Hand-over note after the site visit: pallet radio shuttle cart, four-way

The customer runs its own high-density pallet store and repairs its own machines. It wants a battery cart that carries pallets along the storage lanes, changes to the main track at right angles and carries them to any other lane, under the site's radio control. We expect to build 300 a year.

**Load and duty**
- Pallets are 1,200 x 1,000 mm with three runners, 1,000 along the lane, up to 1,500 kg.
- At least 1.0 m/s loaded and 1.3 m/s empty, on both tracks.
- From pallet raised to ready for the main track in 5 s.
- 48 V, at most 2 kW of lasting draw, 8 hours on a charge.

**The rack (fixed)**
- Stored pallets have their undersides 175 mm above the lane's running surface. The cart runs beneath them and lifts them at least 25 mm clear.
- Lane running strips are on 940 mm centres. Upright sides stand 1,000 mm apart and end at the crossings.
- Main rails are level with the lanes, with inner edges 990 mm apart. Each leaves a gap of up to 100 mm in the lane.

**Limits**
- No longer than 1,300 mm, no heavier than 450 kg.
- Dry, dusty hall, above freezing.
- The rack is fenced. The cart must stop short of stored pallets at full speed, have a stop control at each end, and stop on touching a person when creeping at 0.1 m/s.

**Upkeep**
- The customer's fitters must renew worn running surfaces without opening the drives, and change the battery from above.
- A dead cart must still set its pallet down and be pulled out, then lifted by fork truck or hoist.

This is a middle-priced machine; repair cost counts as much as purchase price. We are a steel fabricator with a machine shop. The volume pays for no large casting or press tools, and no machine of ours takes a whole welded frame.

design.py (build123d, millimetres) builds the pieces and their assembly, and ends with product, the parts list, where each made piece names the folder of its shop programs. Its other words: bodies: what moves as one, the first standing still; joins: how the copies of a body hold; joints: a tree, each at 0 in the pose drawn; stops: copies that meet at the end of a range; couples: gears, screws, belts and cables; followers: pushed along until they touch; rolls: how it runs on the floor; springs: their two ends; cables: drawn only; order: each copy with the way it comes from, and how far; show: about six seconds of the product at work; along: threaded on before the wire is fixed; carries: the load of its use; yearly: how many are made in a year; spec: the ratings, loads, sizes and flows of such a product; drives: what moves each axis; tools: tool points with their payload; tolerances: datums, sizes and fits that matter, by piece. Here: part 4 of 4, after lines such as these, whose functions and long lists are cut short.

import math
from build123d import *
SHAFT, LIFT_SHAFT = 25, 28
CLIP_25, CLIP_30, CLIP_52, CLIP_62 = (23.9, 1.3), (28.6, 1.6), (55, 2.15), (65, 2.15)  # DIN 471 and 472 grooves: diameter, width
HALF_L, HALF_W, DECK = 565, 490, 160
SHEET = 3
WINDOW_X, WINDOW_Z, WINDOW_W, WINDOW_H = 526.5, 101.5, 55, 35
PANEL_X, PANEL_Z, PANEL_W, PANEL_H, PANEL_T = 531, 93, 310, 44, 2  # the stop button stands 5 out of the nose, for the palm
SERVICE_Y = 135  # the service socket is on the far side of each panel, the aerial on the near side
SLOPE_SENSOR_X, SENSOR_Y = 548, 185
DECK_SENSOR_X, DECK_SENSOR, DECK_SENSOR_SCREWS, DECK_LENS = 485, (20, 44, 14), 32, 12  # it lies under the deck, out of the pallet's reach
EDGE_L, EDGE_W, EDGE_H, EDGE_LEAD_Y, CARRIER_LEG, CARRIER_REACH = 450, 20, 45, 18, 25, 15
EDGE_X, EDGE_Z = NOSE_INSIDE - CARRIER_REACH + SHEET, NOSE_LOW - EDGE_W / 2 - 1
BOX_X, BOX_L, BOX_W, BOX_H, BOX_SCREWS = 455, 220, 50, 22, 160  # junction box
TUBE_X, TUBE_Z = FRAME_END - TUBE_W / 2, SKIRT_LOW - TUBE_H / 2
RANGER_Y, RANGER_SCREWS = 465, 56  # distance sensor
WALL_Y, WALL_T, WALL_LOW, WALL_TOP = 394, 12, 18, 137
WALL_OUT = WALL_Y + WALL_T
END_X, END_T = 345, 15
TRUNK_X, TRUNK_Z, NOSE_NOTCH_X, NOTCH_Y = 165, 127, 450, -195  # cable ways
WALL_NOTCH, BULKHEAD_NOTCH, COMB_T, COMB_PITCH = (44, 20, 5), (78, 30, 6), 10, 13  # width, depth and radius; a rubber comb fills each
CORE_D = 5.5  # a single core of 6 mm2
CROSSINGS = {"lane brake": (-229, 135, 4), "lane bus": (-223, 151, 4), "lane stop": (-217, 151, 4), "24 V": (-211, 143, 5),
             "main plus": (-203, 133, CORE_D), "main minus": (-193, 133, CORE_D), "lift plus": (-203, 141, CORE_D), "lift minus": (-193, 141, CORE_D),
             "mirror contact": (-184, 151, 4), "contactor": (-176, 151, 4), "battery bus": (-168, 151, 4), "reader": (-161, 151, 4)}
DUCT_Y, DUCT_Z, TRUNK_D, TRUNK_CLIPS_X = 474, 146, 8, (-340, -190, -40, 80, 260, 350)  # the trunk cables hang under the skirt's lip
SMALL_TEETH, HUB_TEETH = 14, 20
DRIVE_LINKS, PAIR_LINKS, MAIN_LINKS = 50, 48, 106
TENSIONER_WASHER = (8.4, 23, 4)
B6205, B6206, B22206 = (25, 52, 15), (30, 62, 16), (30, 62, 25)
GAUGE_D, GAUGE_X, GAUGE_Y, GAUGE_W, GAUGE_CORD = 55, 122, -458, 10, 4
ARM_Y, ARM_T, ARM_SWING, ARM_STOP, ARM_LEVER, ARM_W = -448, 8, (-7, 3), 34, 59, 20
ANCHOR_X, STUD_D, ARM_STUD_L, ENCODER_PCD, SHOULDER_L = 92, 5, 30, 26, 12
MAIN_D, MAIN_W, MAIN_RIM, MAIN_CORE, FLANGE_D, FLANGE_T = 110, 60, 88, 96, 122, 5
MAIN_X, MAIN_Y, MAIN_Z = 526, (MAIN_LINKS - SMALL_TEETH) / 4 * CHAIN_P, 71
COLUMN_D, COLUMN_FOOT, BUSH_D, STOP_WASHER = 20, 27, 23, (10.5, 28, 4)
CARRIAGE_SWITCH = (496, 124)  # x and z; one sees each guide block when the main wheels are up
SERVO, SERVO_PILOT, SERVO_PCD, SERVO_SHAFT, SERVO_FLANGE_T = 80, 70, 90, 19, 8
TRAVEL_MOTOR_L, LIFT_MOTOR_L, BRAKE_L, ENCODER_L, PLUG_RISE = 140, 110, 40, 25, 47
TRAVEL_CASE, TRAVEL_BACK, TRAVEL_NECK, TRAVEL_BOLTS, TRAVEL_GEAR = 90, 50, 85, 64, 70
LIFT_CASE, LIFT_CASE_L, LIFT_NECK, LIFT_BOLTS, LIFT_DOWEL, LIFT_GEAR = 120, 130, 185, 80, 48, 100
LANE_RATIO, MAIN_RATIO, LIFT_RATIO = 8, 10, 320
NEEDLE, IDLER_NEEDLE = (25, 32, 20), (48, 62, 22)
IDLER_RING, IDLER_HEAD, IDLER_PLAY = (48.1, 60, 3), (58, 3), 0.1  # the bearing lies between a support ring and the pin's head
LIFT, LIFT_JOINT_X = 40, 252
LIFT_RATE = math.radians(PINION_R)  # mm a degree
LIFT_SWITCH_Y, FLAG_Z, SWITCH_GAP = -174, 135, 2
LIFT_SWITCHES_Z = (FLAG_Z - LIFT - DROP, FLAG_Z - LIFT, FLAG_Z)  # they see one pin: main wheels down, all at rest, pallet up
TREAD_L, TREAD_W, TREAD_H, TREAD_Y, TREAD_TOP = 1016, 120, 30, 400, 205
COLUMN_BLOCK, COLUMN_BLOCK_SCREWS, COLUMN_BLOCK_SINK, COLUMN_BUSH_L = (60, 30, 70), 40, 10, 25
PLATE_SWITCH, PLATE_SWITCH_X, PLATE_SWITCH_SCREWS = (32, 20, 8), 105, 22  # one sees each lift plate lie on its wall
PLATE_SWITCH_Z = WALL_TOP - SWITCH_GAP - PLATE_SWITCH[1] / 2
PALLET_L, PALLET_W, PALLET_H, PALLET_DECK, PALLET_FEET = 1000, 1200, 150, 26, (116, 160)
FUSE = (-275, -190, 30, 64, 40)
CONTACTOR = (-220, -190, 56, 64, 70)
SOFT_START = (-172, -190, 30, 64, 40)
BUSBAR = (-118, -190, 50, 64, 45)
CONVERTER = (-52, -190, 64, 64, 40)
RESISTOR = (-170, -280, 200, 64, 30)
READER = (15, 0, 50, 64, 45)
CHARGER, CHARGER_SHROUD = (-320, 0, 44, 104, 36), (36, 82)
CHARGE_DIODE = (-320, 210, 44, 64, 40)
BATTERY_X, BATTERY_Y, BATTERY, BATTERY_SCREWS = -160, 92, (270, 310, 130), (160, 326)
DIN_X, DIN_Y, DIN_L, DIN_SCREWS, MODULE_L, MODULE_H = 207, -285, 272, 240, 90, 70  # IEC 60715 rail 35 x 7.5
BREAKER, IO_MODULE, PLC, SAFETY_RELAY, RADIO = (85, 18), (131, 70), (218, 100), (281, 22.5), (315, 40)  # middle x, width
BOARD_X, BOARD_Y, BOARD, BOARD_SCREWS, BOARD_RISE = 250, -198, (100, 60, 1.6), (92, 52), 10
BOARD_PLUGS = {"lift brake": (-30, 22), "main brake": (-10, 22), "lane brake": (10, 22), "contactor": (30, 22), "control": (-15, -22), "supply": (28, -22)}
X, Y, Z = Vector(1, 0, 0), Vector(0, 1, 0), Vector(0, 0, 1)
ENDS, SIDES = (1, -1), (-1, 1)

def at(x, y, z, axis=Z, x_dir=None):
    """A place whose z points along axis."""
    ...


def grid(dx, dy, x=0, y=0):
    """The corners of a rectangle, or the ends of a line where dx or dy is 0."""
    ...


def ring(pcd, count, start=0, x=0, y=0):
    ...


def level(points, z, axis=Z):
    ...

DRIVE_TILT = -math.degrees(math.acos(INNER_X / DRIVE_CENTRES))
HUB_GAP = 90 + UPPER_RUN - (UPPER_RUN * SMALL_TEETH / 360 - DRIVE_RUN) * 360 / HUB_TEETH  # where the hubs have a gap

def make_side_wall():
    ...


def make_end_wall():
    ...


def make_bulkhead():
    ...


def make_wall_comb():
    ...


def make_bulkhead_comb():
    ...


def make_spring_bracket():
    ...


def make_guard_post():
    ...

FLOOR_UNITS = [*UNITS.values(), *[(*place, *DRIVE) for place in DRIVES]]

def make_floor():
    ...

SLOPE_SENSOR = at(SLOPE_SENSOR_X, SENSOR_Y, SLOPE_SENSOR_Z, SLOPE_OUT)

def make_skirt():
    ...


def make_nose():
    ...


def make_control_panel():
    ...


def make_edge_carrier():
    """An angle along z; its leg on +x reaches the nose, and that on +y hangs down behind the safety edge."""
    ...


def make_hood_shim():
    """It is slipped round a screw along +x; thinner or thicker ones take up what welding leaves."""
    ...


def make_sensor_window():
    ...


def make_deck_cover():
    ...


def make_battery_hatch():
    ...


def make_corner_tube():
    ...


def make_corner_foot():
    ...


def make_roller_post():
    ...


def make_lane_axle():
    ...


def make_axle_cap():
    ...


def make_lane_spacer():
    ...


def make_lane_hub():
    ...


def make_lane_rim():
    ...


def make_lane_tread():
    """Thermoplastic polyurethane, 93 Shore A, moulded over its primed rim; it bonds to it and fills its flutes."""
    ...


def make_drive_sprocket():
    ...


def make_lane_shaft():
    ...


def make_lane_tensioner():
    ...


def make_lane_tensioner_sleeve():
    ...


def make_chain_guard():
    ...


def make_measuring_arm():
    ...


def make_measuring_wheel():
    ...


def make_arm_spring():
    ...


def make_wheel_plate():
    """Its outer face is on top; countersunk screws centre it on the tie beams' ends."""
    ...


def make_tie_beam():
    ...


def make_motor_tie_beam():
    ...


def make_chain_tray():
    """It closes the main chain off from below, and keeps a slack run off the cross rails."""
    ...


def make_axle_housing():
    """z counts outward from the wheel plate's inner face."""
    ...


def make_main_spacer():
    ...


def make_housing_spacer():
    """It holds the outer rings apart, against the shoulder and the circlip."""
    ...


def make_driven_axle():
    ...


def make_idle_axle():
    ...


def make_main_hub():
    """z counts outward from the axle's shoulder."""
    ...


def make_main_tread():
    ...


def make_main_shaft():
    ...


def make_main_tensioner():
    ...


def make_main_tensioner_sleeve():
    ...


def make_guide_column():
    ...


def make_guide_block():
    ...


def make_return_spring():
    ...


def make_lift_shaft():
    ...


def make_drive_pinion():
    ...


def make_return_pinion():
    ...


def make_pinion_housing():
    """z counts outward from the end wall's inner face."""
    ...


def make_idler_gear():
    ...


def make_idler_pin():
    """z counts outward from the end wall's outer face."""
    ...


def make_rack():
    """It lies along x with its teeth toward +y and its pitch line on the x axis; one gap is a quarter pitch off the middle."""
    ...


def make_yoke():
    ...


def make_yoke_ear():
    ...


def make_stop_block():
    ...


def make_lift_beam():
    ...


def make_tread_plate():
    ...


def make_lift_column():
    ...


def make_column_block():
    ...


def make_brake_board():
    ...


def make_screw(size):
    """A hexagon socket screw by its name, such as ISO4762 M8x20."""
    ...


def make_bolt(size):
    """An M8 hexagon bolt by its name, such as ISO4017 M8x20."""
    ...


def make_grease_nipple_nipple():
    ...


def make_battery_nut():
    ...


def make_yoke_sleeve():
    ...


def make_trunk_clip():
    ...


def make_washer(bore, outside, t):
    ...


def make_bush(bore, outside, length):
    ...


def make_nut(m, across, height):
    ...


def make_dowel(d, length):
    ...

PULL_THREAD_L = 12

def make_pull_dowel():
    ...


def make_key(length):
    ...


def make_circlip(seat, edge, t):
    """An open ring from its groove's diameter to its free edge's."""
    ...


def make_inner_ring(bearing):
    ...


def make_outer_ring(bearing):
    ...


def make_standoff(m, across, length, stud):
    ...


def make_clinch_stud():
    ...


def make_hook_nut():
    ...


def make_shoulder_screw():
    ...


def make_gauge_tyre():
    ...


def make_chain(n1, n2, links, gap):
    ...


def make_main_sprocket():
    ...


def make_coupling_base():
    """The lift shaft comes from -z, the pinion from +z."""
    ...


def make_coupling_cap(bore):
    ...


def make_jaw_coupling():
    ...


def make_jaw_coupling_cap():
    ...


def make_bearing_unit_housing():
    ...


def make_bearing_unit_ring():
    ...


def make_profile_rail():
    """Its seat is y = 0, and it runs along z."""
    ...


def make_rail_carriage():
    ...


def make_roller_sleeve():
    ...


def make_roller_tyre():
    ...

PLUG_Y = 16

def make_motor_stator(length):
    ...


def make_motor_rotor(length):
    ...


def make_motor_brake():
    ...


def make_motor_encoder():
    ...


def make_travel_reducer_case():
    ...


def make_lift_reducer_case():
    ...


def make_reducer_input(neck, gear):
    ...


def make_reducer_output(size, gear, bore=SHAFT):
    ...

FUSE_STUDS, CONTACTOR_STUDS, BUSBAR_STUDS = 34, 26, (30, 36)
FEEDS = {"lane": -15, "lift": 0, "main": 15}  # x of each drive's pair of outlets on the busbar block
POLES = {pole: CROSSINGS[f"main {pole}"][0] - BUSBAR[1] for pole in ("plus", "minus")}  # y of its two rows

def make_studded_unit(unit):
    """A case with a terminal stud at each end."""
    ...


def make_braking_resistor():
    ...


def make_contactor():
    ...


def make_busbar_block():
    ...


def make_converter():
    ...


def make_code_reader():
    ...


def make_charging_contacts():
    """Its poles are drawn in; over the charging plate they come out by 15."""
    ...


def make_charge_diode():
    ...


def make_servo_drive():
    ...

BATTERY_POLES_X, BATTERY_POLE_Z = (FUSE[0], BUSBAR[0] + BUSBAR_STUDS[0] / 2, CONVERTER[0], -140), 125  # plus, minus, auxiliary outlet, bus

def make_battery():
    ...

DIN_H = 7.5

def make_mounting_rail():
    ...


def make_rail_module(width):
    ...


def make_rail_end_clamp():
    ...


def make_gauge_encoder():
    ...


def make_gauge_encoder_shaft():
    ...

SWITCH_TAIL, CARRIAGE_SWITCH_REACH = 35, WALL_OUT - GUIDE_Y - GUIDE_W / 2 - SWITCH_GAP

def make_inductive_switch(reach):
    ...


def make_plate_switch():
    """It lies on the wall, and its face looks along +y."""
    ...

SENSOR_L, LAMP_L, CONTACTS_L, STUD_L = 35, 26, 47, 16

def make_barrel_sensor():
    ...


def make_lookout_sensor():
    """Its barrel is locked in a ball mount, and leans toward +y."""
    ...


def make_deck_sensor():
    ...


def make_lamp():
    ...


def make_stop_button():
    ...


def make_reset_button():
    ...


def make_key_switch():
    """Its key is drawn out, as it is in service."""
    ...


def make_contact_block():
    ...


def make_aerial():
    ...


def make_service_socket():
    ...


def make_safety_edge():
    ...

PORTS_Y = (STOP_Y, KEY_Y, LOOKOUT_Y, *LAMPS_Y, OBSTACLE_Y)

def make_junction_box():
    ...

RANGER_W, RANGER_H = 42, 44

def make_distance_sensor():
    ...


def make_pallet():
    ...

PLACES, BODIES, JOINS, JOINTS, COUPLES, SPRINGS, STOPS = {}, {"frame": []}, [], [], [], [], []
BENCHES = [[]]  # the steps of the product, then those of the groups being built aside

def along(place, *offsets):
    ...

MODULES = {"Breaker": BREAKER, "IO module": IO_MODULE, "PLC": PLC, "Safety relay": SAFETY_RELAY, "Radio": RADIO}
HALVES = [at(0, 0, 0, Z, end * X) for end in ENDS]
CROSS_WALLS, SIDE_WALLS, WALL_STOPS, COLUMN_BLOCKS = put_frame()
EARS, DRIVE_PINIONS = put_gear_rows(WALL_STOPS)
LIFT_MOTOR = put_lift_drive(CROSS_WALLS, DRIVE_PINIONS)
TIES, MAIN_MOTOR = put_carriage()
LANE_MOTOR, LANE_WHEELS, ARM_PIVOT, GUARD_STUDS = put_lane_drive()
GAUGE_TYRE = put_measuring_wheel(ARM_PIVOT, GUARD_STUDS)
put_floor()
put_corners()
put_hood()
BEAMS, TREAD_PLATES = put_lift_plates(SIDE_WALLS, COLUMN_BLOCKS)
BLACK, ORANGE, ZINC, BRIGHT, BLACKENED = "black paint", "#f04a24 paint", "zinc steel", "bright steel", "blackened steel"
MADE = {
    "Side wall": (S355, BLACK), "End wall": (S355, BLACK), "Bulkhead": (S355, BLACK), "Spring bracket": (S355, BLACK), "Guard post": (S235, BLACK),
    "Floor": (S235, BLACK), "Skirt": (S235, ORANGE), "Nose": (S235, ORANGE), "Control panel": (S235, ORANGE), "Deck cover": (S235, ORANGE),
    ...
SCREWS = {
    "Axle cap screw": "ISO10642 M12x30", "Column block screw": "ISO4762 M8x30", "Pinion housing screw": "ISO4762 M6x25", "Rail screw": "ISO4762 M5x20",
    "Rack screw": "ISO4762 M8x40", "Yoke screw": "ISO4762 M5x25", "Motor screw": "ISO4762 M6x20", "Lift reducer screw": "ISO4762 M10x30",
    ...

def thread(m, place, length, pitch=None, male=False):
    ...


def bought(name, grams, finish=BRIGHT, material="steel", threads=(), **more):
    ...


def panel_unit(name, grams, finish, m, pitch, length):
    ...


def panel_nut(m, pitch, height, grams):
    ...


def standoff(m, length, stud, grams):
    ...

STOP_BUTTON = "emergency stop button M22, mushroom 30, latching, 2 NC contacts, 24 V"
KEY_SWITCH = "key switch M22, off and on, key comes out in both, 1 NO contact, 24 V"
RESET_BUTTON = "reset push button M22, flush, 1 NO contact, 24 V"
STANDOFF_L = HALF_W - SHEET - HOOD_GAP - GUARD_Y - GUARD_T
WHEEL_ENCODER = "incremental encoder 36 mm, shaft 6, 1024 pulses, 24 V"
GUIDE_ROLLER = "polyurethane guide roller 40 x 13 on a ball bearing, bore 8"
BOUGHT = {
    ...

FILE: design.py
    "Reducer dowel": bought("pull dowel pin ISO 8735, 10 m6 x 30, with M6 thread and air flat, hardened", 15, BRIGHT, "steel",
                            [thread(6, at(0, 0, 0, -Z), PULL_THREAD_L)]),
    "Lift flag": {"bought": "ISO2338 10x40"},
    "Arm stud": {"bought": "STUD M5x30"},
    "Hook nut": {"bought": "ISO7040 M5"},
    "Arm pivot screw": bought(f"shoulder screw 8 x {SHOULDER_L}, M6, ISO 7379, 12.9", 12, BLACKENED, "steel", [thread(6, at(0, 0, 0), 11, male=True)]),
    "Measuring tyre": bought("O-ring 45 x 4, NBR 70, stretched to 47", 3, "black rubber", "rubber"),
    "Skirt standoff": standoff(6, STANDOFF_L, 10, 24),
    "Board standoff": standoff(3, BOARD_RISE, 5, 2),
    "Guide roller sleeve": bought(GUIDE_ROLLER, 15),
    "Guide roller tyre": bought(GUIDE_ROLLER, 30, "#f04a24 plastic", "polyurethane"),
    "Wheel encoder": bought(WHEEL_ENCODER, 60, "black plastic", "aluminium", [thread(3, place, 6) for place in level(ring(ENCODER_PCD, 3, 90), 0)]),
    "Wheel encoder shaft": bought(WHEEL_ENCODER, 15),
    "Lift switch": bought("inductive switch M12 x 1, flush, 4 mm, 24 V PNP, with lock nut", 30, "nickel", "brass", [thread(12, at(0, 0, 0), END_T, 1, True)]),
    "Carriage switch": bought("inductive switch M12 x 1, flush, 4 mm on all metals, 24 V PNP, with lock nut", 30, "nickel", "brass",
                              [thread(12, at(0, 0, 0), CARRIAGE_SWITCH_REACH, 1, True)]),
    "Plate switch": bought("flat inductive switch 32 x 20 x 8, flush, 4 mm, 24 V PNP", 20, "yellow plastic", "pa6"),
    "Battery": bought("LiFePO4 battery pack 48 V 36 Ah, 120 A peak, with protection board, thermistors, charge counter and CANopen port", 25000, "blue paint"),
    "Fuse holder": bought("fuse holder with 100 A 80 V DC fuse", 120, "black plastic", "pa6"),
    "Contactor": bought("DC contactor 48 V 150 A, coil 24 V 6 W, with mirror contact", 420, "black plastic", "pa6"),
    "Soft start": bought("DC inrush limiter 48 V 100 A, precharges through 22 ohm and then bridges itself", 220, "black plastic", "pa6"),
    "Braking resistor": bought("braking resistor 1 ohm 200 W, 4 kW for 2 s, with thermal switch", 650, "aluminium", "aluminium"),
    "Charge diode": bought("charge inlet module 80 V, three inlets, each with a blocking diode, and a 50 A fuse", 200, "aluminium", "aluminium"),
    "Busbar block": bought("two-pole distribution block 125 A, with three outlets fused 50 A", 200, "grey plastic", "pa6"),
    "Converter": bought("DC/DC converter 48 V to 24 V, 150 W, fused input, remote on and off", 320, "aluminium", "aluminium"),
    "Servo drive": bought("servo drive 48 V, 30 A lasting, 90 A peak, CANopen, with brake chopper and two-channel safe torque off", 520, "dark grey paint", "aluminium"),
    "Code reader": bought("position code reader 24 V 3 W", 160, "black plastic", "aluminium"),
    "Charging contacts": bought("charging collector 60 V 40 A, 2 shrouded poles that the charging plate's magnets draw out 15 mm", 300, "black plastic", "pa6"),
    "Mounting rail": bought(f"mounting rail 35 x 7.5, {DIN_L} long", 90, ZINC),
    "Breaker": bought("circuit breaker 6 A DC with rail clip", 120, "white plastic", "pa6"),
    "IO module": bought("input and output module 24 V, 32 channels and counter, with rail clip", 230, "grey plastic", "pa6"),
    "PLC": bought("PLC 24 V 8 W with CANopen and Ethernet, with rail clip", 420, "grey plastic", "pa6"),
    "Safety relay": bought("safety relay 24 V for stop buttons and edges, with feedback input, outputs delayed 2 s, with rail clip", 180, "yellow plastic", "pa6"),
    "Radio": bought("Wi-Fi client 24 V 5 W with two outside aerials, with rail clip", 260, "dark grey plastic", "pa6"),
    "Junction box": bought("sensor junction box, 16 ports, 24 V", 330, "black plastic", "pa6",
                           [thread(4, place, 9) for place in level(grid(0, BOX_SCREWS), 0)]),
    "Distance sensor": bought("laser distance sensor 24 V 2 W", 110, "black plastic", "pa6"),
    "Obstacle sensor": panel_unit("photoelectric obstacle sensor M18, 2 m, 24 V", 30, "black plastic", 18, 1, SENSOR_L - 2),
    "Pallet sensor": panel_unit("photoelectric sensor M18, 300 mm, 24 V", 30, "black plastic", 18, 1, SENSOR_L - 2),
    "Lookout sensor": panel_unit("laser range sensor M18, 3 m, 24 V, in a lockable ball mount M22", 60, "black plastic", 22, 1.5, STUD_L - 2),
    "Deck sensor": bought("flat photoelectric sensor, 300 mm, 24 V", 25, "black plastic", "pa6",
                          [thread(4, place, 9) for place in level(grid(0, DECK_SENSOR_SCREWS), 0)]),
    "Green lamp": panel_unit("panel indicator lamp 16 mm, LED, 24 V DC, green", 23, "green plastic", 16, 1, LAMP_L - 2),
    "Amber lamp": panel_unit("panel indicator lamp 16 mm, LED, 24 V DC, amber", 23, "yellow plastic", 16, 1, LAMP_L - 2),
    "Aerial": panel_unit("Wi-Fi stub aerial 30 x 32, M22", 40, "black plastic", 22, 1.5, STUD_L - 2),
    "Service socket": panel_unit("hybrid panel socket M22 with cap, two poles 60 V 20 A and Ethernet", 45, "black plastic", 22, 1.5, STUD_L - 2),
    "Stop button": panel_unit(STOP_BUTTON, 23, "red plastic", 22, 1.5, 13),
    "Key switch": panel_unit(KEY_SWITCH, 36, "chrome", 22, 1.5, 13),
    "Reset button": panel_unit(RESET_BUTTON, 15, "blue plastic", 22, 1.5, 13),
    **{f"{switch} contacts": bought(name, 30, "grey plastic", "pa6", [thread(22, at(0, 0, -PANEL_T), 12, 1.5)])
       for switch, name in (("Stop button", STOP_BUTTON), ("Key switch", KEY_SWITCH), ("Reset button", RESET_BUTTON))},
    "Sensor nut": panel_nut(18, 1, 4, 7), "Lamp nut": panel_nut(16, 1, 2.5, 3), "Panel nut": panel_nut(22, 1.5, 4, 8),
    "Safety edge": bought(f"safety edge {EDGE_W} x {EDGE_H}, {EDGE_L} long, self-adhesive, switches at 4 mm, 20 mm of overtravel", 220, "black rubber", "rubber"),
    "Pallet": bought("plastic pallet 1200 x 1000, three runners", 18000, "#1482f0 plastic", "HDPE", prop=True),
}

# ---------------------------------------------------------------- cables

def cable(d, *corners, finish="black rubber", start="frame"):
    """Straight runs between corners, bent at 3.3 diameters; the first end lies on the body start."""
    points = [Vector(*corner) for corner in corners]
    ways = [(b - a).normalized() for a, b in zip(points, points[1:])]
    stations = [(points[0], ways[0])]
    for corner, before, after in zip(points[1:], ways, ways[1:]):
        reach = 3.3 * d * math.tan(math.radians(before.get_angle(after)) / 2)
        stations += [(corner - before * reach, before), (corner + after * reach, after)]
    stations.append((points[-1], ways[-1]))
    kept = stations[:1] + [b for a, b in zip(stations, stations[1:]) if (b[0] - a[0]).length > 0.5]
    return {"d": d, "finish": finish, "through": [[start if k == 0 else "frame", [round(v, 2) for v in point], [round(v, 4) for v in way]]
                                                  for k, (point, way) in enumerate(kept)]}


def terminal(unit, dx=0, dy=0):
    return Vector(unit[0] + dx, unit[1] + dy, WALL_LOW + unit[4])


def module_terminal(module, dx=0, dy=0):
    return Vector(module[0] + dx, DIN_Y + dy, WALL_LOW + DIN_H + MODULE_H)


def board_terminal(k):
    return Vector(BOARD_X + BOARD_PLUGS[k][0], BOARD_Y + BOARD_PLUGS[k][1], WALL_LOW + BOARD_RISE + BOARD[2])


def over(point, z):
    return Vector(point.X, point.Y, z)


def bridge(d, a, b, z, *between, **more):
    """Up from one terminal, across at the height z, and down to the other."""
    return cable(d, a, over(a, z), *[(x, y, z) for x, y in between], over(b, z), b, **more)


def drop(d, corners, b, **more):
    """Along the corners, then across at the last one's height and down to a terminal."""
    return cable(d, *corners, over(b, Vector(*corners[-1]).Z), b, **more)


def crossing(name, a, b, *between, **more):
    """A bridge that runs through its hole in the bulkhead's comb; between lists x alone for a corner in line with the hole."""
    y, z, d = CROSSINGS[name]
    return bridge(d, a, b, z, *[corner if isinstance(corner, tuple) else (corner, y) for corner in between], **more)


def loop(lead, way):
    """A lead whose first run leaves along way and hangs free, for the carriage's travel."""
    body, point, _ = lead["through"][0]
    return {**lead, "through": [[body, point, list(way)], [*lead["through"][1][:2], list(way)], *lead["through"][2:]]}


def motor_leads(flange, length):
    """Where power, encoder and brake cables leave a motor."""
    return [(flange * Pos(*point)).position for point in ((PLUG_RISE, -PLUG_Y, -length), (PLUG_RISE, PLUG_Y, -length - BRAKE_L - ENCODER_L),
                                                          (SERVO / 2, 4, -length - BRAKE_L / 2))]


def behind_skirt(side, leaves, enters):
    """A trunk's corners: out through a side wall's comb, along the skirt's lip, and in through the comb at a nose."""
    ramp = math.copysign(50, enters)
    return [(x, side * y, z) for x, y, z in ((leaves, DUCT_Y, TRUNK_Z), (leaves + ramp, DUCT_Y, DUCT_Z), (enters - ramp, DUCT_Y, DUCT_Z),
                                             (enters, DUCT_Y, TRUNK_Z), (enters, 300, TRUNK_Z), (enters, 250, DUCT_Z))]


RED, SIGNAL, SERVO_LEAD, SAFETY = "red rubber", "grey rubber", "orange rubber", "yellow rubber"
JOG_Y = 378  # the cables swing over from the IO module to the wall's comb
TRAVEL_LEAD_D, LIFT_LEAD_D = 12, 10  # 4 x 4 and 4 x 2.5 mm2
CORES = {"plus": RED, "minus": "black rubber"}
FEED_X = (290, 327)  # the feeds pass the lift switches, then run between the drives and the front wall
LANE_DRIVE, MAIN_DRIVE, LIFT_DRIVE = FLOOR_UNITS[-3:]
poles = [Vector(x, BATTERY_Y - BATTERY[1] / 2 - 10, BATTERY_POLE_Z) for x in BATTERY_POLES_X]
bus_x, bus_y = BUSBAR_STUDS[0] / 2, BUSBAR_STUDS[1] / 2
lane_power, lane_encoder, lane_brake = motor_leads(PLACES["Travel motor stator"][1], TRAVEL_MOTOR_L)
main_power, main_encoder, main_brake = motor_leads(PLACES["Travel motor stator"][0], TRAVEL_MOTOR_L)
lift_power, lift_encoder, lift_brake = motor_leads(PLACES["Lift motor stator"][0], LIFT_MOTOR_L)
brake_y, brake_z, _ = CROSSINGS["lane brake"]
reader_y, reader_z, _ = CROSSINGS["reader"]
gauge_y, gauge_z, _ = CROSSINGS["battery bus"]
diode_in, diode_out = [terminal(CHARGE_DIODE, dy=dy) for dy in (FUSE_STUDS / 2, -FUSE_STUDS / 2)]
resistor_end = Vector(RESISTOR[0] - RESISTOR[2] / 2, RESISTOR[1], WALL_LOW + RESISTOR[4] / 2)
plate_leads = [Vector(PLATE_SWITCH_X, side * (WALL_Y - PLATE_SWITCH[2]), PLATE_SWITCH_Z) for side in SIDES]
CABLES = [
    # 48 V
    drop(8, [poles[0]], terminal(FUSE, dy=FUSE_STUDS / 2), finish=RED),
    bridge(8, terminal(FUSE, dy=-FUSE_STUDS / 2), terminal(CONTACTOR, dy=CONTACTOR_STUDS / 2), 118, finish=RED),
    bridge(8, terminal(CONTACTOR, dy=-CONTACTOR_STUDS / 2), terminal(SOFT_START, dy=FUSE_STUDS / 2), 118, finish=RED),
    bridge(8, terminal(SOFT_START, dy=-FUSE_STUDS / 2), terminal(BUSBAR, -bus_x + 3, bus_y), 100, finish=RED),
    drop(8, [poles[1]], terminal(BUSBAR, bus_x, bus_y)),
    drop(5, [poles[2]], terminal(CONVERTER, dy=20), finish=RED),
    # Motors and their encoders
    drop(TRAVEL_LEAD_D, [lane_power], terminal(LANE_DRIVE, dy=lane_power.Y - LANE_DRIVE[1]), finish=SERVO_LEAD),
    drop(6, [lane_encoder], terminal(LANE_DRIVE, dy=lane_encoder.Y - LANE_DRIVE[1]), finish=SIGNAL),
    drop(LIFT_LEAD_D, [lift_power, lift_power + 55 * Y, (LIFT_DRIVE[0], lift_power.Y + 55, 138)], terminal(LIFT_DRIVE, dy=20), finish=SERVO_LEAD),
    drop(6, [lift_encoder, lift_encoder + 25 * Y, (LIFT_DRIVE[0] + 8, lift_encoder.Y + 25, 145)], terminal(LIFT_DRIVE, 8, 48), finish=SIGNAL),
    loop(drop(TRAVEL_LEAD_D, [main_power, (main_power.X, -58, 143)], terminal(MAIN_DRIVE, dy=-43), finish=SERVO_LEAD, start="carriage"), -Y),
    loop(drop(6, [main_encoder, (main_encoder.X, -69, 123)], terminal(MAIN_DRIVE, -8, -54), finish=SIGNAL, start="carriage"), -Y),
    # Brakes and contactor
    drop(4, [lane_brake, lane_brake + 14 * Z, (-180, lane_brake.Y, 153.2), (-180, brake_y, 153.2), (-150, brake_y, 153.2),
             (-80, brake_y, brake_z), (100, brake_y, brake_z), (150, brake_y, 112), (200, -205, 112)], board_terminal("lane brake")),
    drop(4, [lift_brake, over(lift_brake, 149), (lift_brake.X, -60, 149), (220, -110, 149), (220, -140, 130)], board_terminal("lift brake")),
    drop(4, [main_brake, over(main_brake, 133), (main_brake.X, -80, 133), (240, -110, 130)], board_terminal("main brake"), start="carriage"),
    crossing("contactor", terminal(CONTACTOR, 10, 20) - 10 * Z, board_terminal("contactor"), -160),
    # Stop circuit: the contactor's mirror contact, and safe torque off of each drive
    crossing("mirror contact", terminal(CONTACTOR, 16, 12) - 10 * Z, module_terminal(SAFETY_RELAY, 0, 28), -160, SAFETY_RELAY[0], finish=SAFETY),
    crossing("lane stop", terminal(LANE_DRIVE, dy=28), module_terminal(SAFETY_RELAY, -7, 16), SAFETY_RELAY[0] - 7, finish=SAFETY),
    bridge(4, module_terminal(SAFETY_RELAY, 7, 8), terminal(MAIN_DRIVE, 8, 20), 151, (306, -200), (306, -30), finish=SAFETY),
    bridge(4, terminal(MAIN_DRIVE, 8, 45), terminal(LIFT_DRIVE, 10, -20), 118, finish=SAFETY),
    # 24 V and signals
    crossing("24 V", terminal(CONVERTER, 10, -22), module_terminal(BREAKER, dy=20), 0, BREAKER[0], finish=RED),
    *[bridge(3, module_terminal(a, a[1] / 2 - 7, -25), module_terminal(b, min(0, 16 - b[1] / 2), -25), 108, finish=RED)
      for a, b in zip(list(MODULES.values()), list(MODULES.values())[1:])],
    bridge(4, module_terminal(SAFETY_RELAY, 7, 22), board_terminal("supply"), 112, finish=RED),
    bridge(4, module_terminal(PLC, 20, 22), board_terminal("control"), 112, finish=SIGNAL),
    bridge(4, module_terminal(PLC, 40, 5), terminal(MAIN_DRIVE, -8, 30), 122, (272, -200), (272, -120), (312, -90), (312, 15), finish=SIGNAL),
    bridge(4, terminal(MAIN_DRIVE, -8, 45), terminal(LIFT_DRIVE, -8, -50), 118, finish=SIGNAL),
    crossing("lane bus", terminal(LANE_DRIVE, dy=22), module_terminal(PLC, -40, 22), PLC[0] - 40, finish=SIGNAL),
    drop(4, [terminal(READER, 10), over(terminal(READER, 10), reader_z), (READER[0] + 10, reader_y, reader_z), (208, reader_y, reader_z), (208, reader_y, 122)],
         module_terminal(PLC, -10, 22), finish=SIGNAL),
    drop(4, [poles[3], poles[3] - 30 * Y, (poles[3].X, gauge_y, gauge_z), (200, gauge_y, gauge_z), (200, gauge_y, 122)], module_terminal(PLC, -18, 22), finish=SIGNAL),
    drop(3, [plate_leads[0]], module_terminal(IO_MODULE, PLATE_SWITCH_X - IO_MODULE[0], -12), finish=SIGNAL),
    drop(3, [plate_leads[1], plate_leads[1] - 50 * Y, (PLATE_SWITCH_X, 290, 140), (PLATE_SWITCH_X, -170, 140), (PLATE_SWITCH_X, -184, 140),
             (PLATE_SWITCH_X, -184, 112)], module_terminal(IO_MODULE, PLATE_SWITCH_X - IO_MODULE[0], 28), finish=SIGNAL),
    bridge(4, module_terminal(IO_MODULE, 28, -12), module_terminal(PLC, -30, -12), 112, finish=SIGNAL),
    bridge(4, module_terminal(PLC, 40, -12), module_terminal(RADIO, -10, -12), 112, finish=SIGNAL),
    bridge(4, module_terminal(IO_MODULE, 20, -3), module_terminal(SAFETY_RELAY, dy=-3), 118, finish=SAFETY),
    bridge(3, module_terminal(IO_MODULE, -25, 14), module_terminal(BREAKER, dy=8), 108, finish=SIGNAL),
    drop(4, [(GAUGE_X, ARM_Y + 10, GAUGE_D / 2 + 18), (GAUGE_X + 5, ARM_Y + 10, 90), (TRUNK_X, ARM_Y + 10, TRUNK_Z),
             (TRUNK_X, -JOG_Y, TRUNK_Z), (IO_MODULE[0], -JOG_Y + 45, TRUNK_Z)], module_terminal(IO_MODULE, dy=5), finish=SIGNAL, start="measuring arm"),
    *[drop(3, [(END_X - SWITCH_TAIL, LIFT_SWITCH_Y, z), (x, LIFT_SWITCH_Y, z), *way], module_terminal(IO_MODULE, 30 - 8 * k, 28), finish=SIGNAL)
      for k, (z, x, way) in enumerate(zip(LIFT_SWITCHES_Z, (296, 296, 299.5), ([(296, -196, 65), (196, -196, 70), (170, -215, 108)],
                                                                               [(296, -200, 95), (196, -200, 95), (153, -212, 108)],
                                                                               [(299.5, LIFT_SWITCH_Y, 104), (299.5, -194, 104), (145, -194, 106)])))],
]
# Plus and minus of the drives' feeds, the resistor and the charging lines are single cores
for (pole, finish), side in zip(CORES.items(), SIDES):
    outlets, pair = {name: terminal(BUSBAR, x, POLES[pole]) for name, x in FEEDS.items()}, 3.5 * side
    start, (inner, outer) = resistor_end + pair * Y, [x - pair for x in FEED_X]
    feeds = {"main": terminal(MAIN_DRIVE, -6, -12 - pair), "lift": terminal(LIFT_DRIVE, -6, -31 - pair)}
    CABLES += [
        bridge(CORE_D, outlets["lane"], terminal(LANE_DRIVE, dy=outlets["lane"].Y - LANE_DRIVE[1]), 140, finish=finish),
        *[crossing(f"{name} {pole}", outlets[name], end, inner, (inner, -155 + pair / 2), (outer, -95 + pair / 2), (outer, end.Y), finish=finish)
          for name, end in feeds.items()],
        drop(CORE_D, [start, start - 25 * X, over(start - 25 * X, 125)], terminal(LANE_DRIVE, -9, start.Y - LANE_DRIVE[1]), finish=finish),
        drop(CORE_D, [(BATTERY_X - BATTERY[0] / 2 - 10, diode_in.Y + pair, BATTERY_POLE_Z)], diode_in + Vector(-10, pair), finish=finish),
        bridge(CORE_D, diode_out + pair * X, terminal(CHARGER, pair, 20), 125, finish=finish)]
PORT_Z = DECK - SHEET - BOX_H - 6
for end, half in zip(ENDS, HALVES):
    x, leaves, start = end * (NOSE_NOTCH_X - COMB_PITCH), TRUNK_X + end * COMB_PITCH, module_terminal(IO_MODULE, end * COMB_PITCH, -10)
    CABLES.append(cable(TRUNK_D, start, over(start, TRUNK_Z), (start.X, -JOG_Y + 45, TRUNK_Z), (leaves, -JOG_Y, TRUNK_Z), *behind_skirt(-1, leaves, x),
                        (x, -BOX_L / 2, DUCT_Z), finish=SIGNAL))
    # The service socket's poles, 2 x 2.5 mm2, reach the charge inlet module behind the far skirt
    leaves, inlet, turn = end * COMB_PITCH - TRUNK_X, terminal(CHARGE_DIODE, end * COMB_PITCH / 2 - 6), 293 - end * COMB_PITCH / 2
    socket = Vector(end * (PANEL_X - STUD_L), SERVICE_Y, PANEL_Z - 4)
    CABLES.append(cable(TRUNK_D, inlet, over(inlet, 140), (inlet.X, turn, 140), (leaves, turn, TRUNK_Z), *behind_skirt(1, leaves, x),
                        (x, SERVICE_Y + 45, DUCT_Z), (end * 465, SERVICE_Y, socket.Z + 10), socket - 25 * end * X, socket, finish=RED))
    leads = [[(PANEL_X - length, y, PANEL_Z), (BOX_X, y, PANEL_Z), (BOX_X, y, PORT_Z)]
             for y, length in zip(PORTS_Y, (CONTACTS_L, CONTACTS_L, STUD_L, LAMP_L, LAMP_L, SENSOR_L))]
    tail, bend = [place.position for place in along(SLOPE_SENSOR, -SENSOR_L, -SENSOR_L - 15)]
    port_x, box_side = BOX_X + 18, BOX_X + BOX_W / 2
    leads.append([tail, bend, (495, 150, 112), (port_x, 140, DUCT_Z), (port_x, BOX_L / 2, DUCT_Z)])
    leads.append([(DECK_SENSOR_X, DECK_SENSOR[1] / 2 - SENSOR_Y, 150), (DECK_SENSOR_X, -150, 150), (port_x, -125, DUCT_Z), (port_x, -BOX_L / 2, DUCT_Z)])
    leads.append([(EDGE_X, EDGE_LEAD_Y, EDGE_Z), (500, EDGE_LEAD_Y, EDGE_Z), (500, EDGE_LEAD_Y, DUCT_Z), (box_side, EDGE_LEAD_Y, DUCT_Z)])
    for side in SIDES:
        y, z = side * SERVICE_Y, PANEL_Z + 5  # aerial, and the service socket's Ethernet
        leads.append([(PANEL_X - STUD_L, y, z), (500, y, z), (500, y, DUCT_Z), (500, side * 95, DUCT_Z), (box_side, side * 95, DUCT_Z)])
        ranger_z, (switch_x, switch_z), turn = WINDOW_Z - 6, CARRIAGE_SWITCH, side * (WALL_OUT + SWITCH_TAIL + 15)
        for x, first in ((NOSE_NOTCH_X, [(TUBE_X - RANGER_W / 2, side * RANGER_Y, ranger_z), (NOSE_NOTCH_X + 24, side * RANGER_Y, ranger_z)]),
                         (NOSE_NOTCH_X + COMB_PITCH, [(switch_x, side * (WALL_OUT + SWITCH_TAIL), switch_z), (switch_x, turn, switch_z)])):
            leads.append([*first, (x, first[-1][1], TRUNK_Z), (x, side * 300, TRUNK_Z), (x, side * 250, DUCT_Z), (x, side * BOX_L / 2, DUCT_Z)])
    CABLES += [cable(4, *[(half * Pos(*corner)).position for corner in lead], finish=SIGNAL) for lead in leads]


def placed(name, piece):
    return [place * piece for place in PLACES[name]]


def screws(name):
    return placed(name, (make_bolt if SCREWS[name].startswith("ISO4017") else make_screw)(SCREWS[name]))


if __name__ == "__main__":
    assembly = Compound(children=[
        *placed("Bulkhead", make_bulkhead()),  # Bulkhead
        *placed("End wall", make_end_wall()),  # End wall
        *placed("Stop block", make_stop_block()),  # Stop block
        *placed("Side wall", make_side_wall()),  # Side wall
        *placed("Spring bracket", make_spring_bracket()),  # Spring bracket
        *placed("Guard post", make_guard_post()),  # Guard post
        *placed("Wall comb", make_wall_comb()),  # Wall comb
        *placed("Bulkhead comb", make_bulkhead_comb()),  # Bulkhead comb
        *placed("Lane axle", make_lane_axle()),  # Lane axle
        *placed("Axle cap", make_axle_cap()),  # Axle cap
        *screws("Axle cap screw"),  # Axle cap screw
        *placed("Column block", make_column_block()),  # Column block
        *placed("Column bush", make_bush(COLUMN_D, BUSH_D, COLUMN_BUSH_L)),  # Column bush
        *screws("Column block screw"),  # Column block screw
        *placed("Column dowel", make_dowel(6, 40)),  # Column dowel
        *placed("Plate switch", make_plate_switch()),  # Plate switch
        *screws("Plate switch screw"),  # Plate switch screw
        *placed("Pinion housing", make_pinion_housing()),  # Pinion housing
        *placed("Needle bearing", make_bush(*NEEDLE)),  # Needle bearing
        *placed("Grease nipple", make_grease_nipple_nipple()),  # Grease nipple
        *screws("Pinion housing screw"),  # Pinion housing screw
        *placed("Shim ring", make_washer(25.1, 35, 1)),  # Shim ring
        *placed("Drive pinion", make_drive_pinion()),  # Drive pinion
        *placed("Circlip 25", make_circlip(CLIP_25[0], 31, 1.2)),  # Circlip 25
        *placed("Idler pin", make_idler_pin()),  # Idler pin
        *placed("Idler gear", make_idler_gear()),  # Idler gear
        *placed("Idler bearing", make_bush(*IDLER_NEEDLE)),  # Idler bearing
        *placed("Idler ring", make_washer(*IDLER_RING)),  # Idler ring
        *placed("Return pinion", make_return_pinion()),  # Return pinion
        *placed("Profile rail", make_profile_rail()),  # Profile rail
        *screws("Rail screw"),  # Rail screw
        *placed("Rail carriage", make_rail_carriage()),  # Rail carriage
        *placed("Yoke", make_yoke()),  # Yoke
        *placed("Yoke ear", make_yoke_ear()),  # Yoke ear
        *placed("Lift flag", make_dowel(10, 40)),  # Lift flag
        *placed("Rack", make_rack()),  # Rack
        *placed("Rack dowel", make_dowel(6, 40)),  # Rack dowel
        *screws("Rack screw"),  # Rack screw
        *placed("Yoke sleeve", make_yoke_sleeve()),  # Yoke sleeve
        *screws("Yoke screw"),  # Yoke screw
        *placed("Lift switch", make_inductive_switch(END_T)),  # Lift switch
        *placed("Lift shaft", make_lift_shaft()),  # Lift shaft
        *placed("Key 125", make_key(125)),  # Key 125
        *placed("Lift reducer case", make_lift_reducer_case()),  # Lift reducer case
        *placed("Lift reducer input", make_reducer_input(LIFT_NECK, LIFT_GEAR)),  # Lift reducer input
        *placed("Lift reducer output", make_reducer_output(LIFT_CASE_L, LIFT_GEAR, LIFT_SHAFT)),  # Lift reducer output
        *placed("Lift motor stator", make_motor_stator(LIFT_MOTOR_L)),  # Lift motor stator
        *placed("Lift motor rotor", make_motor_rotor(LIFT_MOTOR_L)),  # Lift motor rotor
        *placed("Lift motor brake", make_motor_brake()),  # Lift motor brake
        *placed("Lift motor encoder", make_motor_encoder()),  # Lift motor encoder
        *screws("Motor screw"),  # Motor screw
        *placed("Reducer dowel", make_pull_dowel()),  # Reducer dowel
        *screws("Lift reducer screw"),  # Lift reducer screw
        *placed("Key 40", make_key(40)),  # Key 40
        *placed("Coupling base", make_coupling_base()),  # Coupling base
        *placed("Coupling cap", make_coupling_cap(LIFT_SHAFT)),  # Coupling cap
        *placed("Pinion coupling cap", make_coupling_cap(SHAFT)),  # Pinion coupling cap
        *screws("Coupling screw"),  # Coupling screw
        *placed("Motor tie beam", make_motor_tie_beam()),  # Motor tie beam
        *placed("Tie beam", make_tie_beam()),  # Tie beam
        *placed("Wheel plate", make_wheel_plate()),  # Wheel plate
        *screws("Wheel plate screw"),  # Wheel plate screw
        *placed("Axle housing", make_axle_housing()),  # Axle housing
        *placed("Main bearing inner ring", make_inner_ring(B6206)),  # Main bearing inner ring
        *placed("Main bearing outer ring", make_outer_ring(B6206)),  # Main bearing outer ring
        *placed("Main spacer", make_main_spacer()),  # Main spacer
        *placed("Housing spacer", make_housing_spacer()),  # Housing spacer
        *placed("Roller bearing inner ring", make_inner_ring(B22206)),  # Roller bearing inner ring
        *placed("Roller bearing outer ring", make_outer_ring(B22206)),  # Roller bearing outer ring
        *placed("Circlip 62", make_circlip(CLIP_62[0], 54.6, 2)),  # Circlip 62
        *screws("Axle housing screw"),  # Axle housing screw
        *placed("Driven axle", make_driven_axle()),  # Driven axle
        *placed("Circlip 30", make_circlip(CLIP_30[0], 36.5, 1.5)),  # Circlip 30
        *placed("Key 22", make_key(22)),  # Key 22
        *placed("Main sprocket", make_main_sprocket()),  # Main sprocket
        *screws("Sprocket set screw"),  # Sprocket set screw
        *placed("Main hub", make_main_hub()),  # Main hub
        *placed("Main tread", make_main_tread()),  # Main tread
        *placed("Idle axle", make_idle_axle()),  # Idle axle
        *placed("Main chain", make_chain(SMALL_TEETH, SMALL_TEETH, MAIN_LINKS, 90)),  # Main chain
        *placed("Main tensioner", make_main_tensioner()),  # Main tensioner
        *placed("Main tensioner sleeve", make_main_tensioner_sleeve()),  # Main tensioner sleeve
        *screws("Main tensioner screw"),  # Main tensioner screw
        *placed("Tensioner washer", make_washer(*TENSIONER_WASHER)),  # Tensioner washer
        *placed("Chain tray", make_chain_tray()),  # Chain tray
        *screws("Floor screw"),  # Floor screw
        *placed("Main shaft", make_main_shaft()),  # Main shaft
        *placed("Key 80", make_key(80)),  # Key 80
        *placed("Main reducer case", make_travel_reducer_case()),  # Main reducer case
        *placed("Main reducer input", make_reducer_input(TRAVEL_NECK, TRAVEL_GEAR)),  # Main reducer input
        *placed("Main reducer output", make_reducer_output(TRAVEL_CASE, TRAVEL_GEAR)),  # Main reducer output
        *placed("Travel motor stator", make_motor_stator(TRAVEL_MOTOR_L)),  # Travel motor stator
        *placed("Travel motor rotor", make_motor_rotor(TRAVEL_MOTOR_L)),  # Travel motor rotor
        *placed("Travel motor brake", make_motor_brake()),  # Travel motor brake
        *placed("Travel motor encoder", make_motor_encoder()),  # Travel motor encoder
        *placed("Jaw coupling", make_jaw_coupling()),  # Jaw coupling
        *placed("Jaw coupling cap", make_jaw_coupling_cap()),  # Jaw coupling cap
        *screws("Jaw coupling screw"),  # Jaw coupling screw
        *screws("Main reducer screw"),  # Main reducer screw
        *screws("Travel reducer screw"),  # Travel reducer screw
        *placed("Guide column", make_guide_column()),  # Guide column
        *screws("Guide column screw"),  # Guide column screw
        *placed("Return spring", make_return_spring()),  # Return spring
        *placed("Guide block", make_guide_block()),  # Guide block
        *screws("Guide block screw"),  # Guide block screw
        *placed("Stop washer", make_washer(*STOP_WASHER)),  # Stop washer
        *screws("Stop washer screw"),  # Stop washer screw
        *placed("Carriage switch", make_inductive_switch(CARRIAGE_SWITCH_REACH)),  # Carriage switch
        *placed("Lane shaft", make_lane_shaft()),  # Lane shaft
        *placed("Lane reducer case", make_travel_reducer_case()),  # Lane reducer case
        *placed("Lane reducer input", make_reducer_input(TRAVEL_NECK, TRAVEL_GEAR)),  # Lane reducer input
        *placed("Lane reducer output", make_reducer_output(TRAVEL_CASE, TRAVEL_GEAR)),  # Lane reducer output
        *placed("Bearing unit housing", make_bearing_unit_housing()),  # Bearing unit housing
        *placed("Bearing unit ring", make_bearing_unit_ring()),  # Bearing unit ring
        *screws("Bearing unit set screw"),  # Bearing unit set screw
        *screws("Bearing unit screw"),  # Bearing unit screw
        *placed("Drive sprocket", make_drive_sprocket()),  # Drive sprocket
        *placed("Lane hub", make_lane_hub()),  # Lane hub
        *placed("Lane rim", make_lane_rim()),  # Lane rim
        *placed("Lane tread", make_lane_tread()),  # Lane tread
        *screws("Lane rim screw"),  # Lane rim screw
        *placed("Lane bearing inner ring", make_inner_ring(B6205)),  # Lane bearing inner ring
        *placed("Lane bearing outer ring", make_outer_ring(B6205)),  # Lane bearing outer ring
        *placed("Lane spacer", make_lane_spacer()),  # Lane spacer
        *placed("Circlip 52", make_circlip(CLIP_52[0], 45.6, 2)),  # Circlip 52
        *placed("Drive chain", make_chain(SMALL_TEETH, HUB_TEETH, DRIVE_LINKS, 90 - DRIVE_TILT)),  # Drive chain
        *placed("Pair chain", make_chain(HUB_TEETH, HUB_TEETH, PAIR_LINKS, HUB_GAP)),  # Pair chain
        *placed("Lane tensioner", make_lane_tensioner()),  # Lane tensioner
        *placed("Lane tensioner sleeve", make_lane_tensioner_sleeve()),  # Lane tensioner sleeve
        *screws("Lane tensioner screw"),  # Lane tensioner screw
        *placed("Chain guard", make_chain_guard()),  # Chain guard
        *placed("Arm stud", make_clinch_stud()),  # Arm stud
        *placed("Skirt standoff", make_standoff(6, 10, STANDOFF_L, 10)),  # Skirt standoff
        *screws("Guard screw"),  # Guard screw
        *placed("Arm shim", make_washer(8.1, 14, 1)),  # Arm shim
        *placed("Measuring arm", make_measuring_arm()),  # Measuring arm
        *placed("Wheel encoder", make_gauge_encoder()),  # Wheel encoder
        *placed("Wheel encoder shaft", make_gauge_encoder_shaft()),  # Wheel encoder shaft
        *screws("Wheel encoder screw"),  # Wheel encoder screw
        *placed("Measuring wheel", make_measuring_wheel()),  # Measuring wheel
        *screws("Measuring wheel set screw"),  # Measuring wheel set screw
        *placed("Measuring tyre", make_gauge_tyre()),  # Measuring tyre
        *placed("Arm pivot screw", make_shoulder_screw()),  # Arm pivot screw
        *placed("Arm spring", make_arm_spring()),  # Arm spring
        *placed("Hook nut", make_hook_nut()),  # Hook nut
        *placed("Floor", make_floor()),  # Floor
        *placed("Battery nut", make_battery_nut()),  # Battery nut
        *placed("Fuse holder", make_studded_unit(FUSE)),  # Fuse holder
        *placed("Contactor", make_contactor()),  # Contactor
        *placed("Soft start", make_studded_unit(SOFT_START)),  # Soft start
        *placed("Busbar block", make_busbar_block()),  # Busbar block
        *placed("Converter", make_converter()),  # Converter
        *placed("Braking resistor", make_braking_resistor()),  # Braking resistor
        *placed("Code reader", make_code_reader()),  # Code reader
        *placed("Charging contacts", make_charging_contacts()),  # Charging contacts
        *placed("Charge diode", make_charge_diode()),  # Charge diode
        *placed("Servo drive", make_servo_drive()),  # Servo drive
        *screws("Unit screw"),  # Unit screw
        *placed("Mounting rail", make_mounting_rail()),  # Mounting rail
        *screws("Mounting rail screw"),  # Mounting rail screw
        *placed("Rail end clamp", make_rail_end_clamp()),  # Rail end clamp
        *placed("Breaker", make_rail_module(BREAKER[1])),  # Breaker
        *placed("IO module", make_rail_module(IO_MODULE[1])),  # IO module
        *placed("PLC", make_rail_module(PLC[1])),  # PLC
        *placed("Safety relay", make_rail_module(SAFETY_RELAY[1])),  # Safety relay

        *placed("Radio", make_rail_module(RADIO[1])),  # Radio
        *placed("Board standoff", make_standoff(3, 5.5, BOARD_RISE, 5)),  # Board standoff
        *placed("Brake board", make_brake_board()),  # Brake board
        *screws("Board screw"),  # Board screw
        *placed("Battery", make_battery()),  # Battery
        *screws("Battery screw"),  # Battery screw
        *placed("Corner foot", make_corner_foot()),  # Corner foot
        *placed("Corner tube", make_corner_tube()),  # Corner tube
        *placed("Roller post", make_roller_post()),  # Roller post
        *placed("Guide roller sleeve", make_roller_sleeve()),  # Guide roller sleeve
        *placed("Guide roller tyre", make_roller_tyre()),  # Guide roller tyre
        *screws("Guide roller screw"),  # Guide roller screw
        *placed("Distance sensor", make_distance_sensor()),  # Distance sensor
        *screws("Corner screw"),  # Corner screw
        *placed("Skirt", make_skirt()),  # Skirt
        *placed("Nose", make_nose()),  # Nose
        *placed("Control panel", make_control_panel()),  # Control panel
        *placed("Edge carrier", make_edge_carrier()),  # Edge carrier
        *placed("Stop button", make_stop_button()),  # Stop button
        *placed("Stop button contacts", make_contact_block()),  # Stop button contacts
        *placed("Key switch", make_key_switch()),  # Key switch
        *placed("Key switch contacts", make_contact_block()),  # Key switch contacts
        *placed("Obstacle sensor", make_barrel_sensor()),  # Obstacle sensor
        *placed("Sensor nut", make_nut(18, 24, 4)),  # Sensor nut
        *placed("Green lamp", make_lamp()),  # Green lamp
        *placed("Lamp nut", make_nut(16, 19, 2.5)),  # Lamp nut
        *placed("Amber lamp", make_lamp()),  # Amber lamp
        *placed("Aerial", make_aerial()),  # Aerial
        *placed("Panel nut", make_nut(22, 27, 4)),  # Panel nut
        *placed("Pallet sensor", make_barrel_sensor()),  # Pallet sensor
        *placed("Lookout sensor", make_lookout_sensor()),  # Lookout sensor
        *placed("Safety edge", make_safety_edge()),  # Safety edge
        *placed("Junction box", make_junction_box()),  # Junction box
        *placed("Deck sensor", make_deck_sensor()),  # Deck sensor
        *screws("Junction box screw"),  # Junction box screw
        *placed("Reset button", make_reset_button()),  # Reset button
        *placed("Reset button contacts", make_contact_block()),  # Reset button contacts
        *placed("Service socket", make_service_socket()),  # Service socket
        *placed("Sensor window", make_sensor_window()),  # Sensor window
        *placed("Trunk clip", make_trunk_clip()),  # Trunk clip
        *placed("Hood shim", make_hood_shim()),  # Hood shim
        *screws("Nose screw"),  # Nose screw
        *placed("Deck cover", make_deck_cover()),  # Deck cover
        *placed("Battery hatch", make_battery_hatch()),  # Battery hatch
        *screws("Deck screw"),  # Deck screw
        *placed("Lift beam", make_lift_beam()),  # Lift beam
        *placed("Lift column", make_lift_column()),  # Lift column
        *screws("Lift column screw"),  # Lift column screw
        *placed("Tread plate", make_tread_plate()),  # Tread plate
        *placed("Pallet", make_pallet()),  # Pallet
    ])

product = {
    "name": "Four-way pallet radio shuttle",
    "yearly": 300,
    "pieces": {**{name: {"folder": name.lower().replace(" ", "_"), "material": material, "finish": finish} for name, (material, finish) in MADE.items()},
               **BOUGHT},
    "bodies": BODIES,
    "joins": JOINS,
    "joints": sorted(JOINTS, key=lambda joint: joint["on"] != "frame"),
    "stops": STOPS,
    "couples": COUPLES,
    # High yokes carry the lift plates; low yokes press the carriage down against its springs
    "followers": [{"joint": "pallet lift", "between": [BEAMS[0], EARS[0]], "toward": -1},
                  {"joint": "track change", "between": [TIES[0], EARS[1]], "toward": 1}],
    "springs": SPRINGS,
    "rolls": {"along": [1, 0, 0], "wheels": LANE_WHEELS + [["measuring wheel", *GAUGE_TYRE]], "driven_by": LANE_WHEELS[0][0]},
    # Motor torque x ratio x 0.92 for travel; the lift's figures are its reducer's, and its servo drive is limited to them
    "drives": [{"joint": "lane drive", "by": LANE_MOTOR, "rated": 28, "peak": 84, "speed": 18000 / LANE_RATIO, "brake": True},
               {"joint": "main drive", "by": MAIN_MOTOR, "rated": 35, "peak": 105, "speed": 18000 / MAIN_RATIO, "brake": True},
               {"joint": "lift drive", "by": LIFT_MOTOR, "rated": 550, "peak": 880, "speed": 18000 / LIFT_RATIO, "brake": True}],
    "tools": [{"on": "Pallet-1", "at": [0, 0, TREAD_TOP + PALLET_H], "payload_kg": 1500}],
    "carries": [{"on": TREAD_PLATES, "newtons": 14700}],
    # 48 V rail: battery, 120 A peak, through the 100 A fuse, the contactor and the soft start, which precharges the drives, to the busbar block
    #   (16 mm2), then a 50 A fuse and two cores of 6 mm2 to each servo drive. When the battery takes no charge, the lane drive's chopper puts the
    #   braking power of all three drives into the resistor (58 A for 2 s, two cores of 6 mm2).
    # Charging: collector, blocking diode and 50 A fuse, the battery's protection board (two cores of 6 mm2); the poles are dead unless the charger
    #   feeds them. The battery sends charge, current, temperature and alarms to the PLC on CANopen; at 30 % the PLC takes the shuttle to charge.
    # Rescue: 48 V, 20 A at either service socket reaches the battery's outlets through a diode of its own, whether its cells are cut off or not.
    #   The shuttle then sets its pallet down and creeps out. With the main fuse blown, 24 V stays up, and the PLC opens the brakes for towing.
    # 24 V rail: the battery's auxiliary outlet feeds the converter, 6 A, then the breaker, IO module, PLC, safety relay and radio; 80 W in all.
    #   The key switch works the converter's remote input, by a pair in the trunk and 24 V cables. With the key off, the fuse and the inputs of
    #   contactor, converter and diode are still live: for service, all five plugs come off the battery.
    # Lane, main and lift motor (30, 30 and 20 A; 90, 90 and 32 A at peak, one at a time): a servo drive each, with a power cable (4 x 4,
    #   4 x 4 and 4 x 2.5 mm2) and an encoder cable; CANopen from the PLC, which holds a loaded shuttle to 1.2 m/s.
    # Brakes (0.5 A each) and contactor coil: four switches on the brake board, set by the PLC; the board is fed through the safety relay.
    # Stop buttons, safety edges and reset button: junction box, trunk cable, terminals of the IO module, safety relay. Its first contact starts
    #   the drives' quick stop (1.1 s loaded); after 2 s it takes safe torque off from all three drives and cuts the board, so the contactor
    #   opens and the brakes close. It resets only if the contactor's mirror contact has closed. The edges serve up to 0.1 m/s; the rack is fenced.
    # Lamps, carriage switches, lookout, obstacle, pallet, deck and distance sensors: junction box and trunk cable to the IO module. Lift switches,
    #   plate switches and wheel encoder: IO module. Code reader, IO module and radio: PLC.
    # The lookout sensor sees a stored pallet 1.6 m ahead, and a loaded quick stop takes 0.8 m with its reaction; the pallet sensor ends the approach.
    "cables": CABLES,
    "order": BENCHES[0],
    "show": [{"move": {"lane drive": 720}, "seconds": 1.5},
             {"move": {"lift drive": (LIFT + MAIN_Z - FLANGE_D / 2) / LIFT_RATE}, "seconds": 1.5},
             {"move": {"main drive": 720}, "seconds": 1},
             {"move": {"lift drive": 0}, "seconds": 1.5},
             {"move": {"lane drive": 0}, "seconds": 1.5}],
    "tolerances": {"together": [["Yoke", "Rack"]]},
    "spec": {"grams": 390000, "volts": 48, "watts": 2000, "run_hours": 8},
}
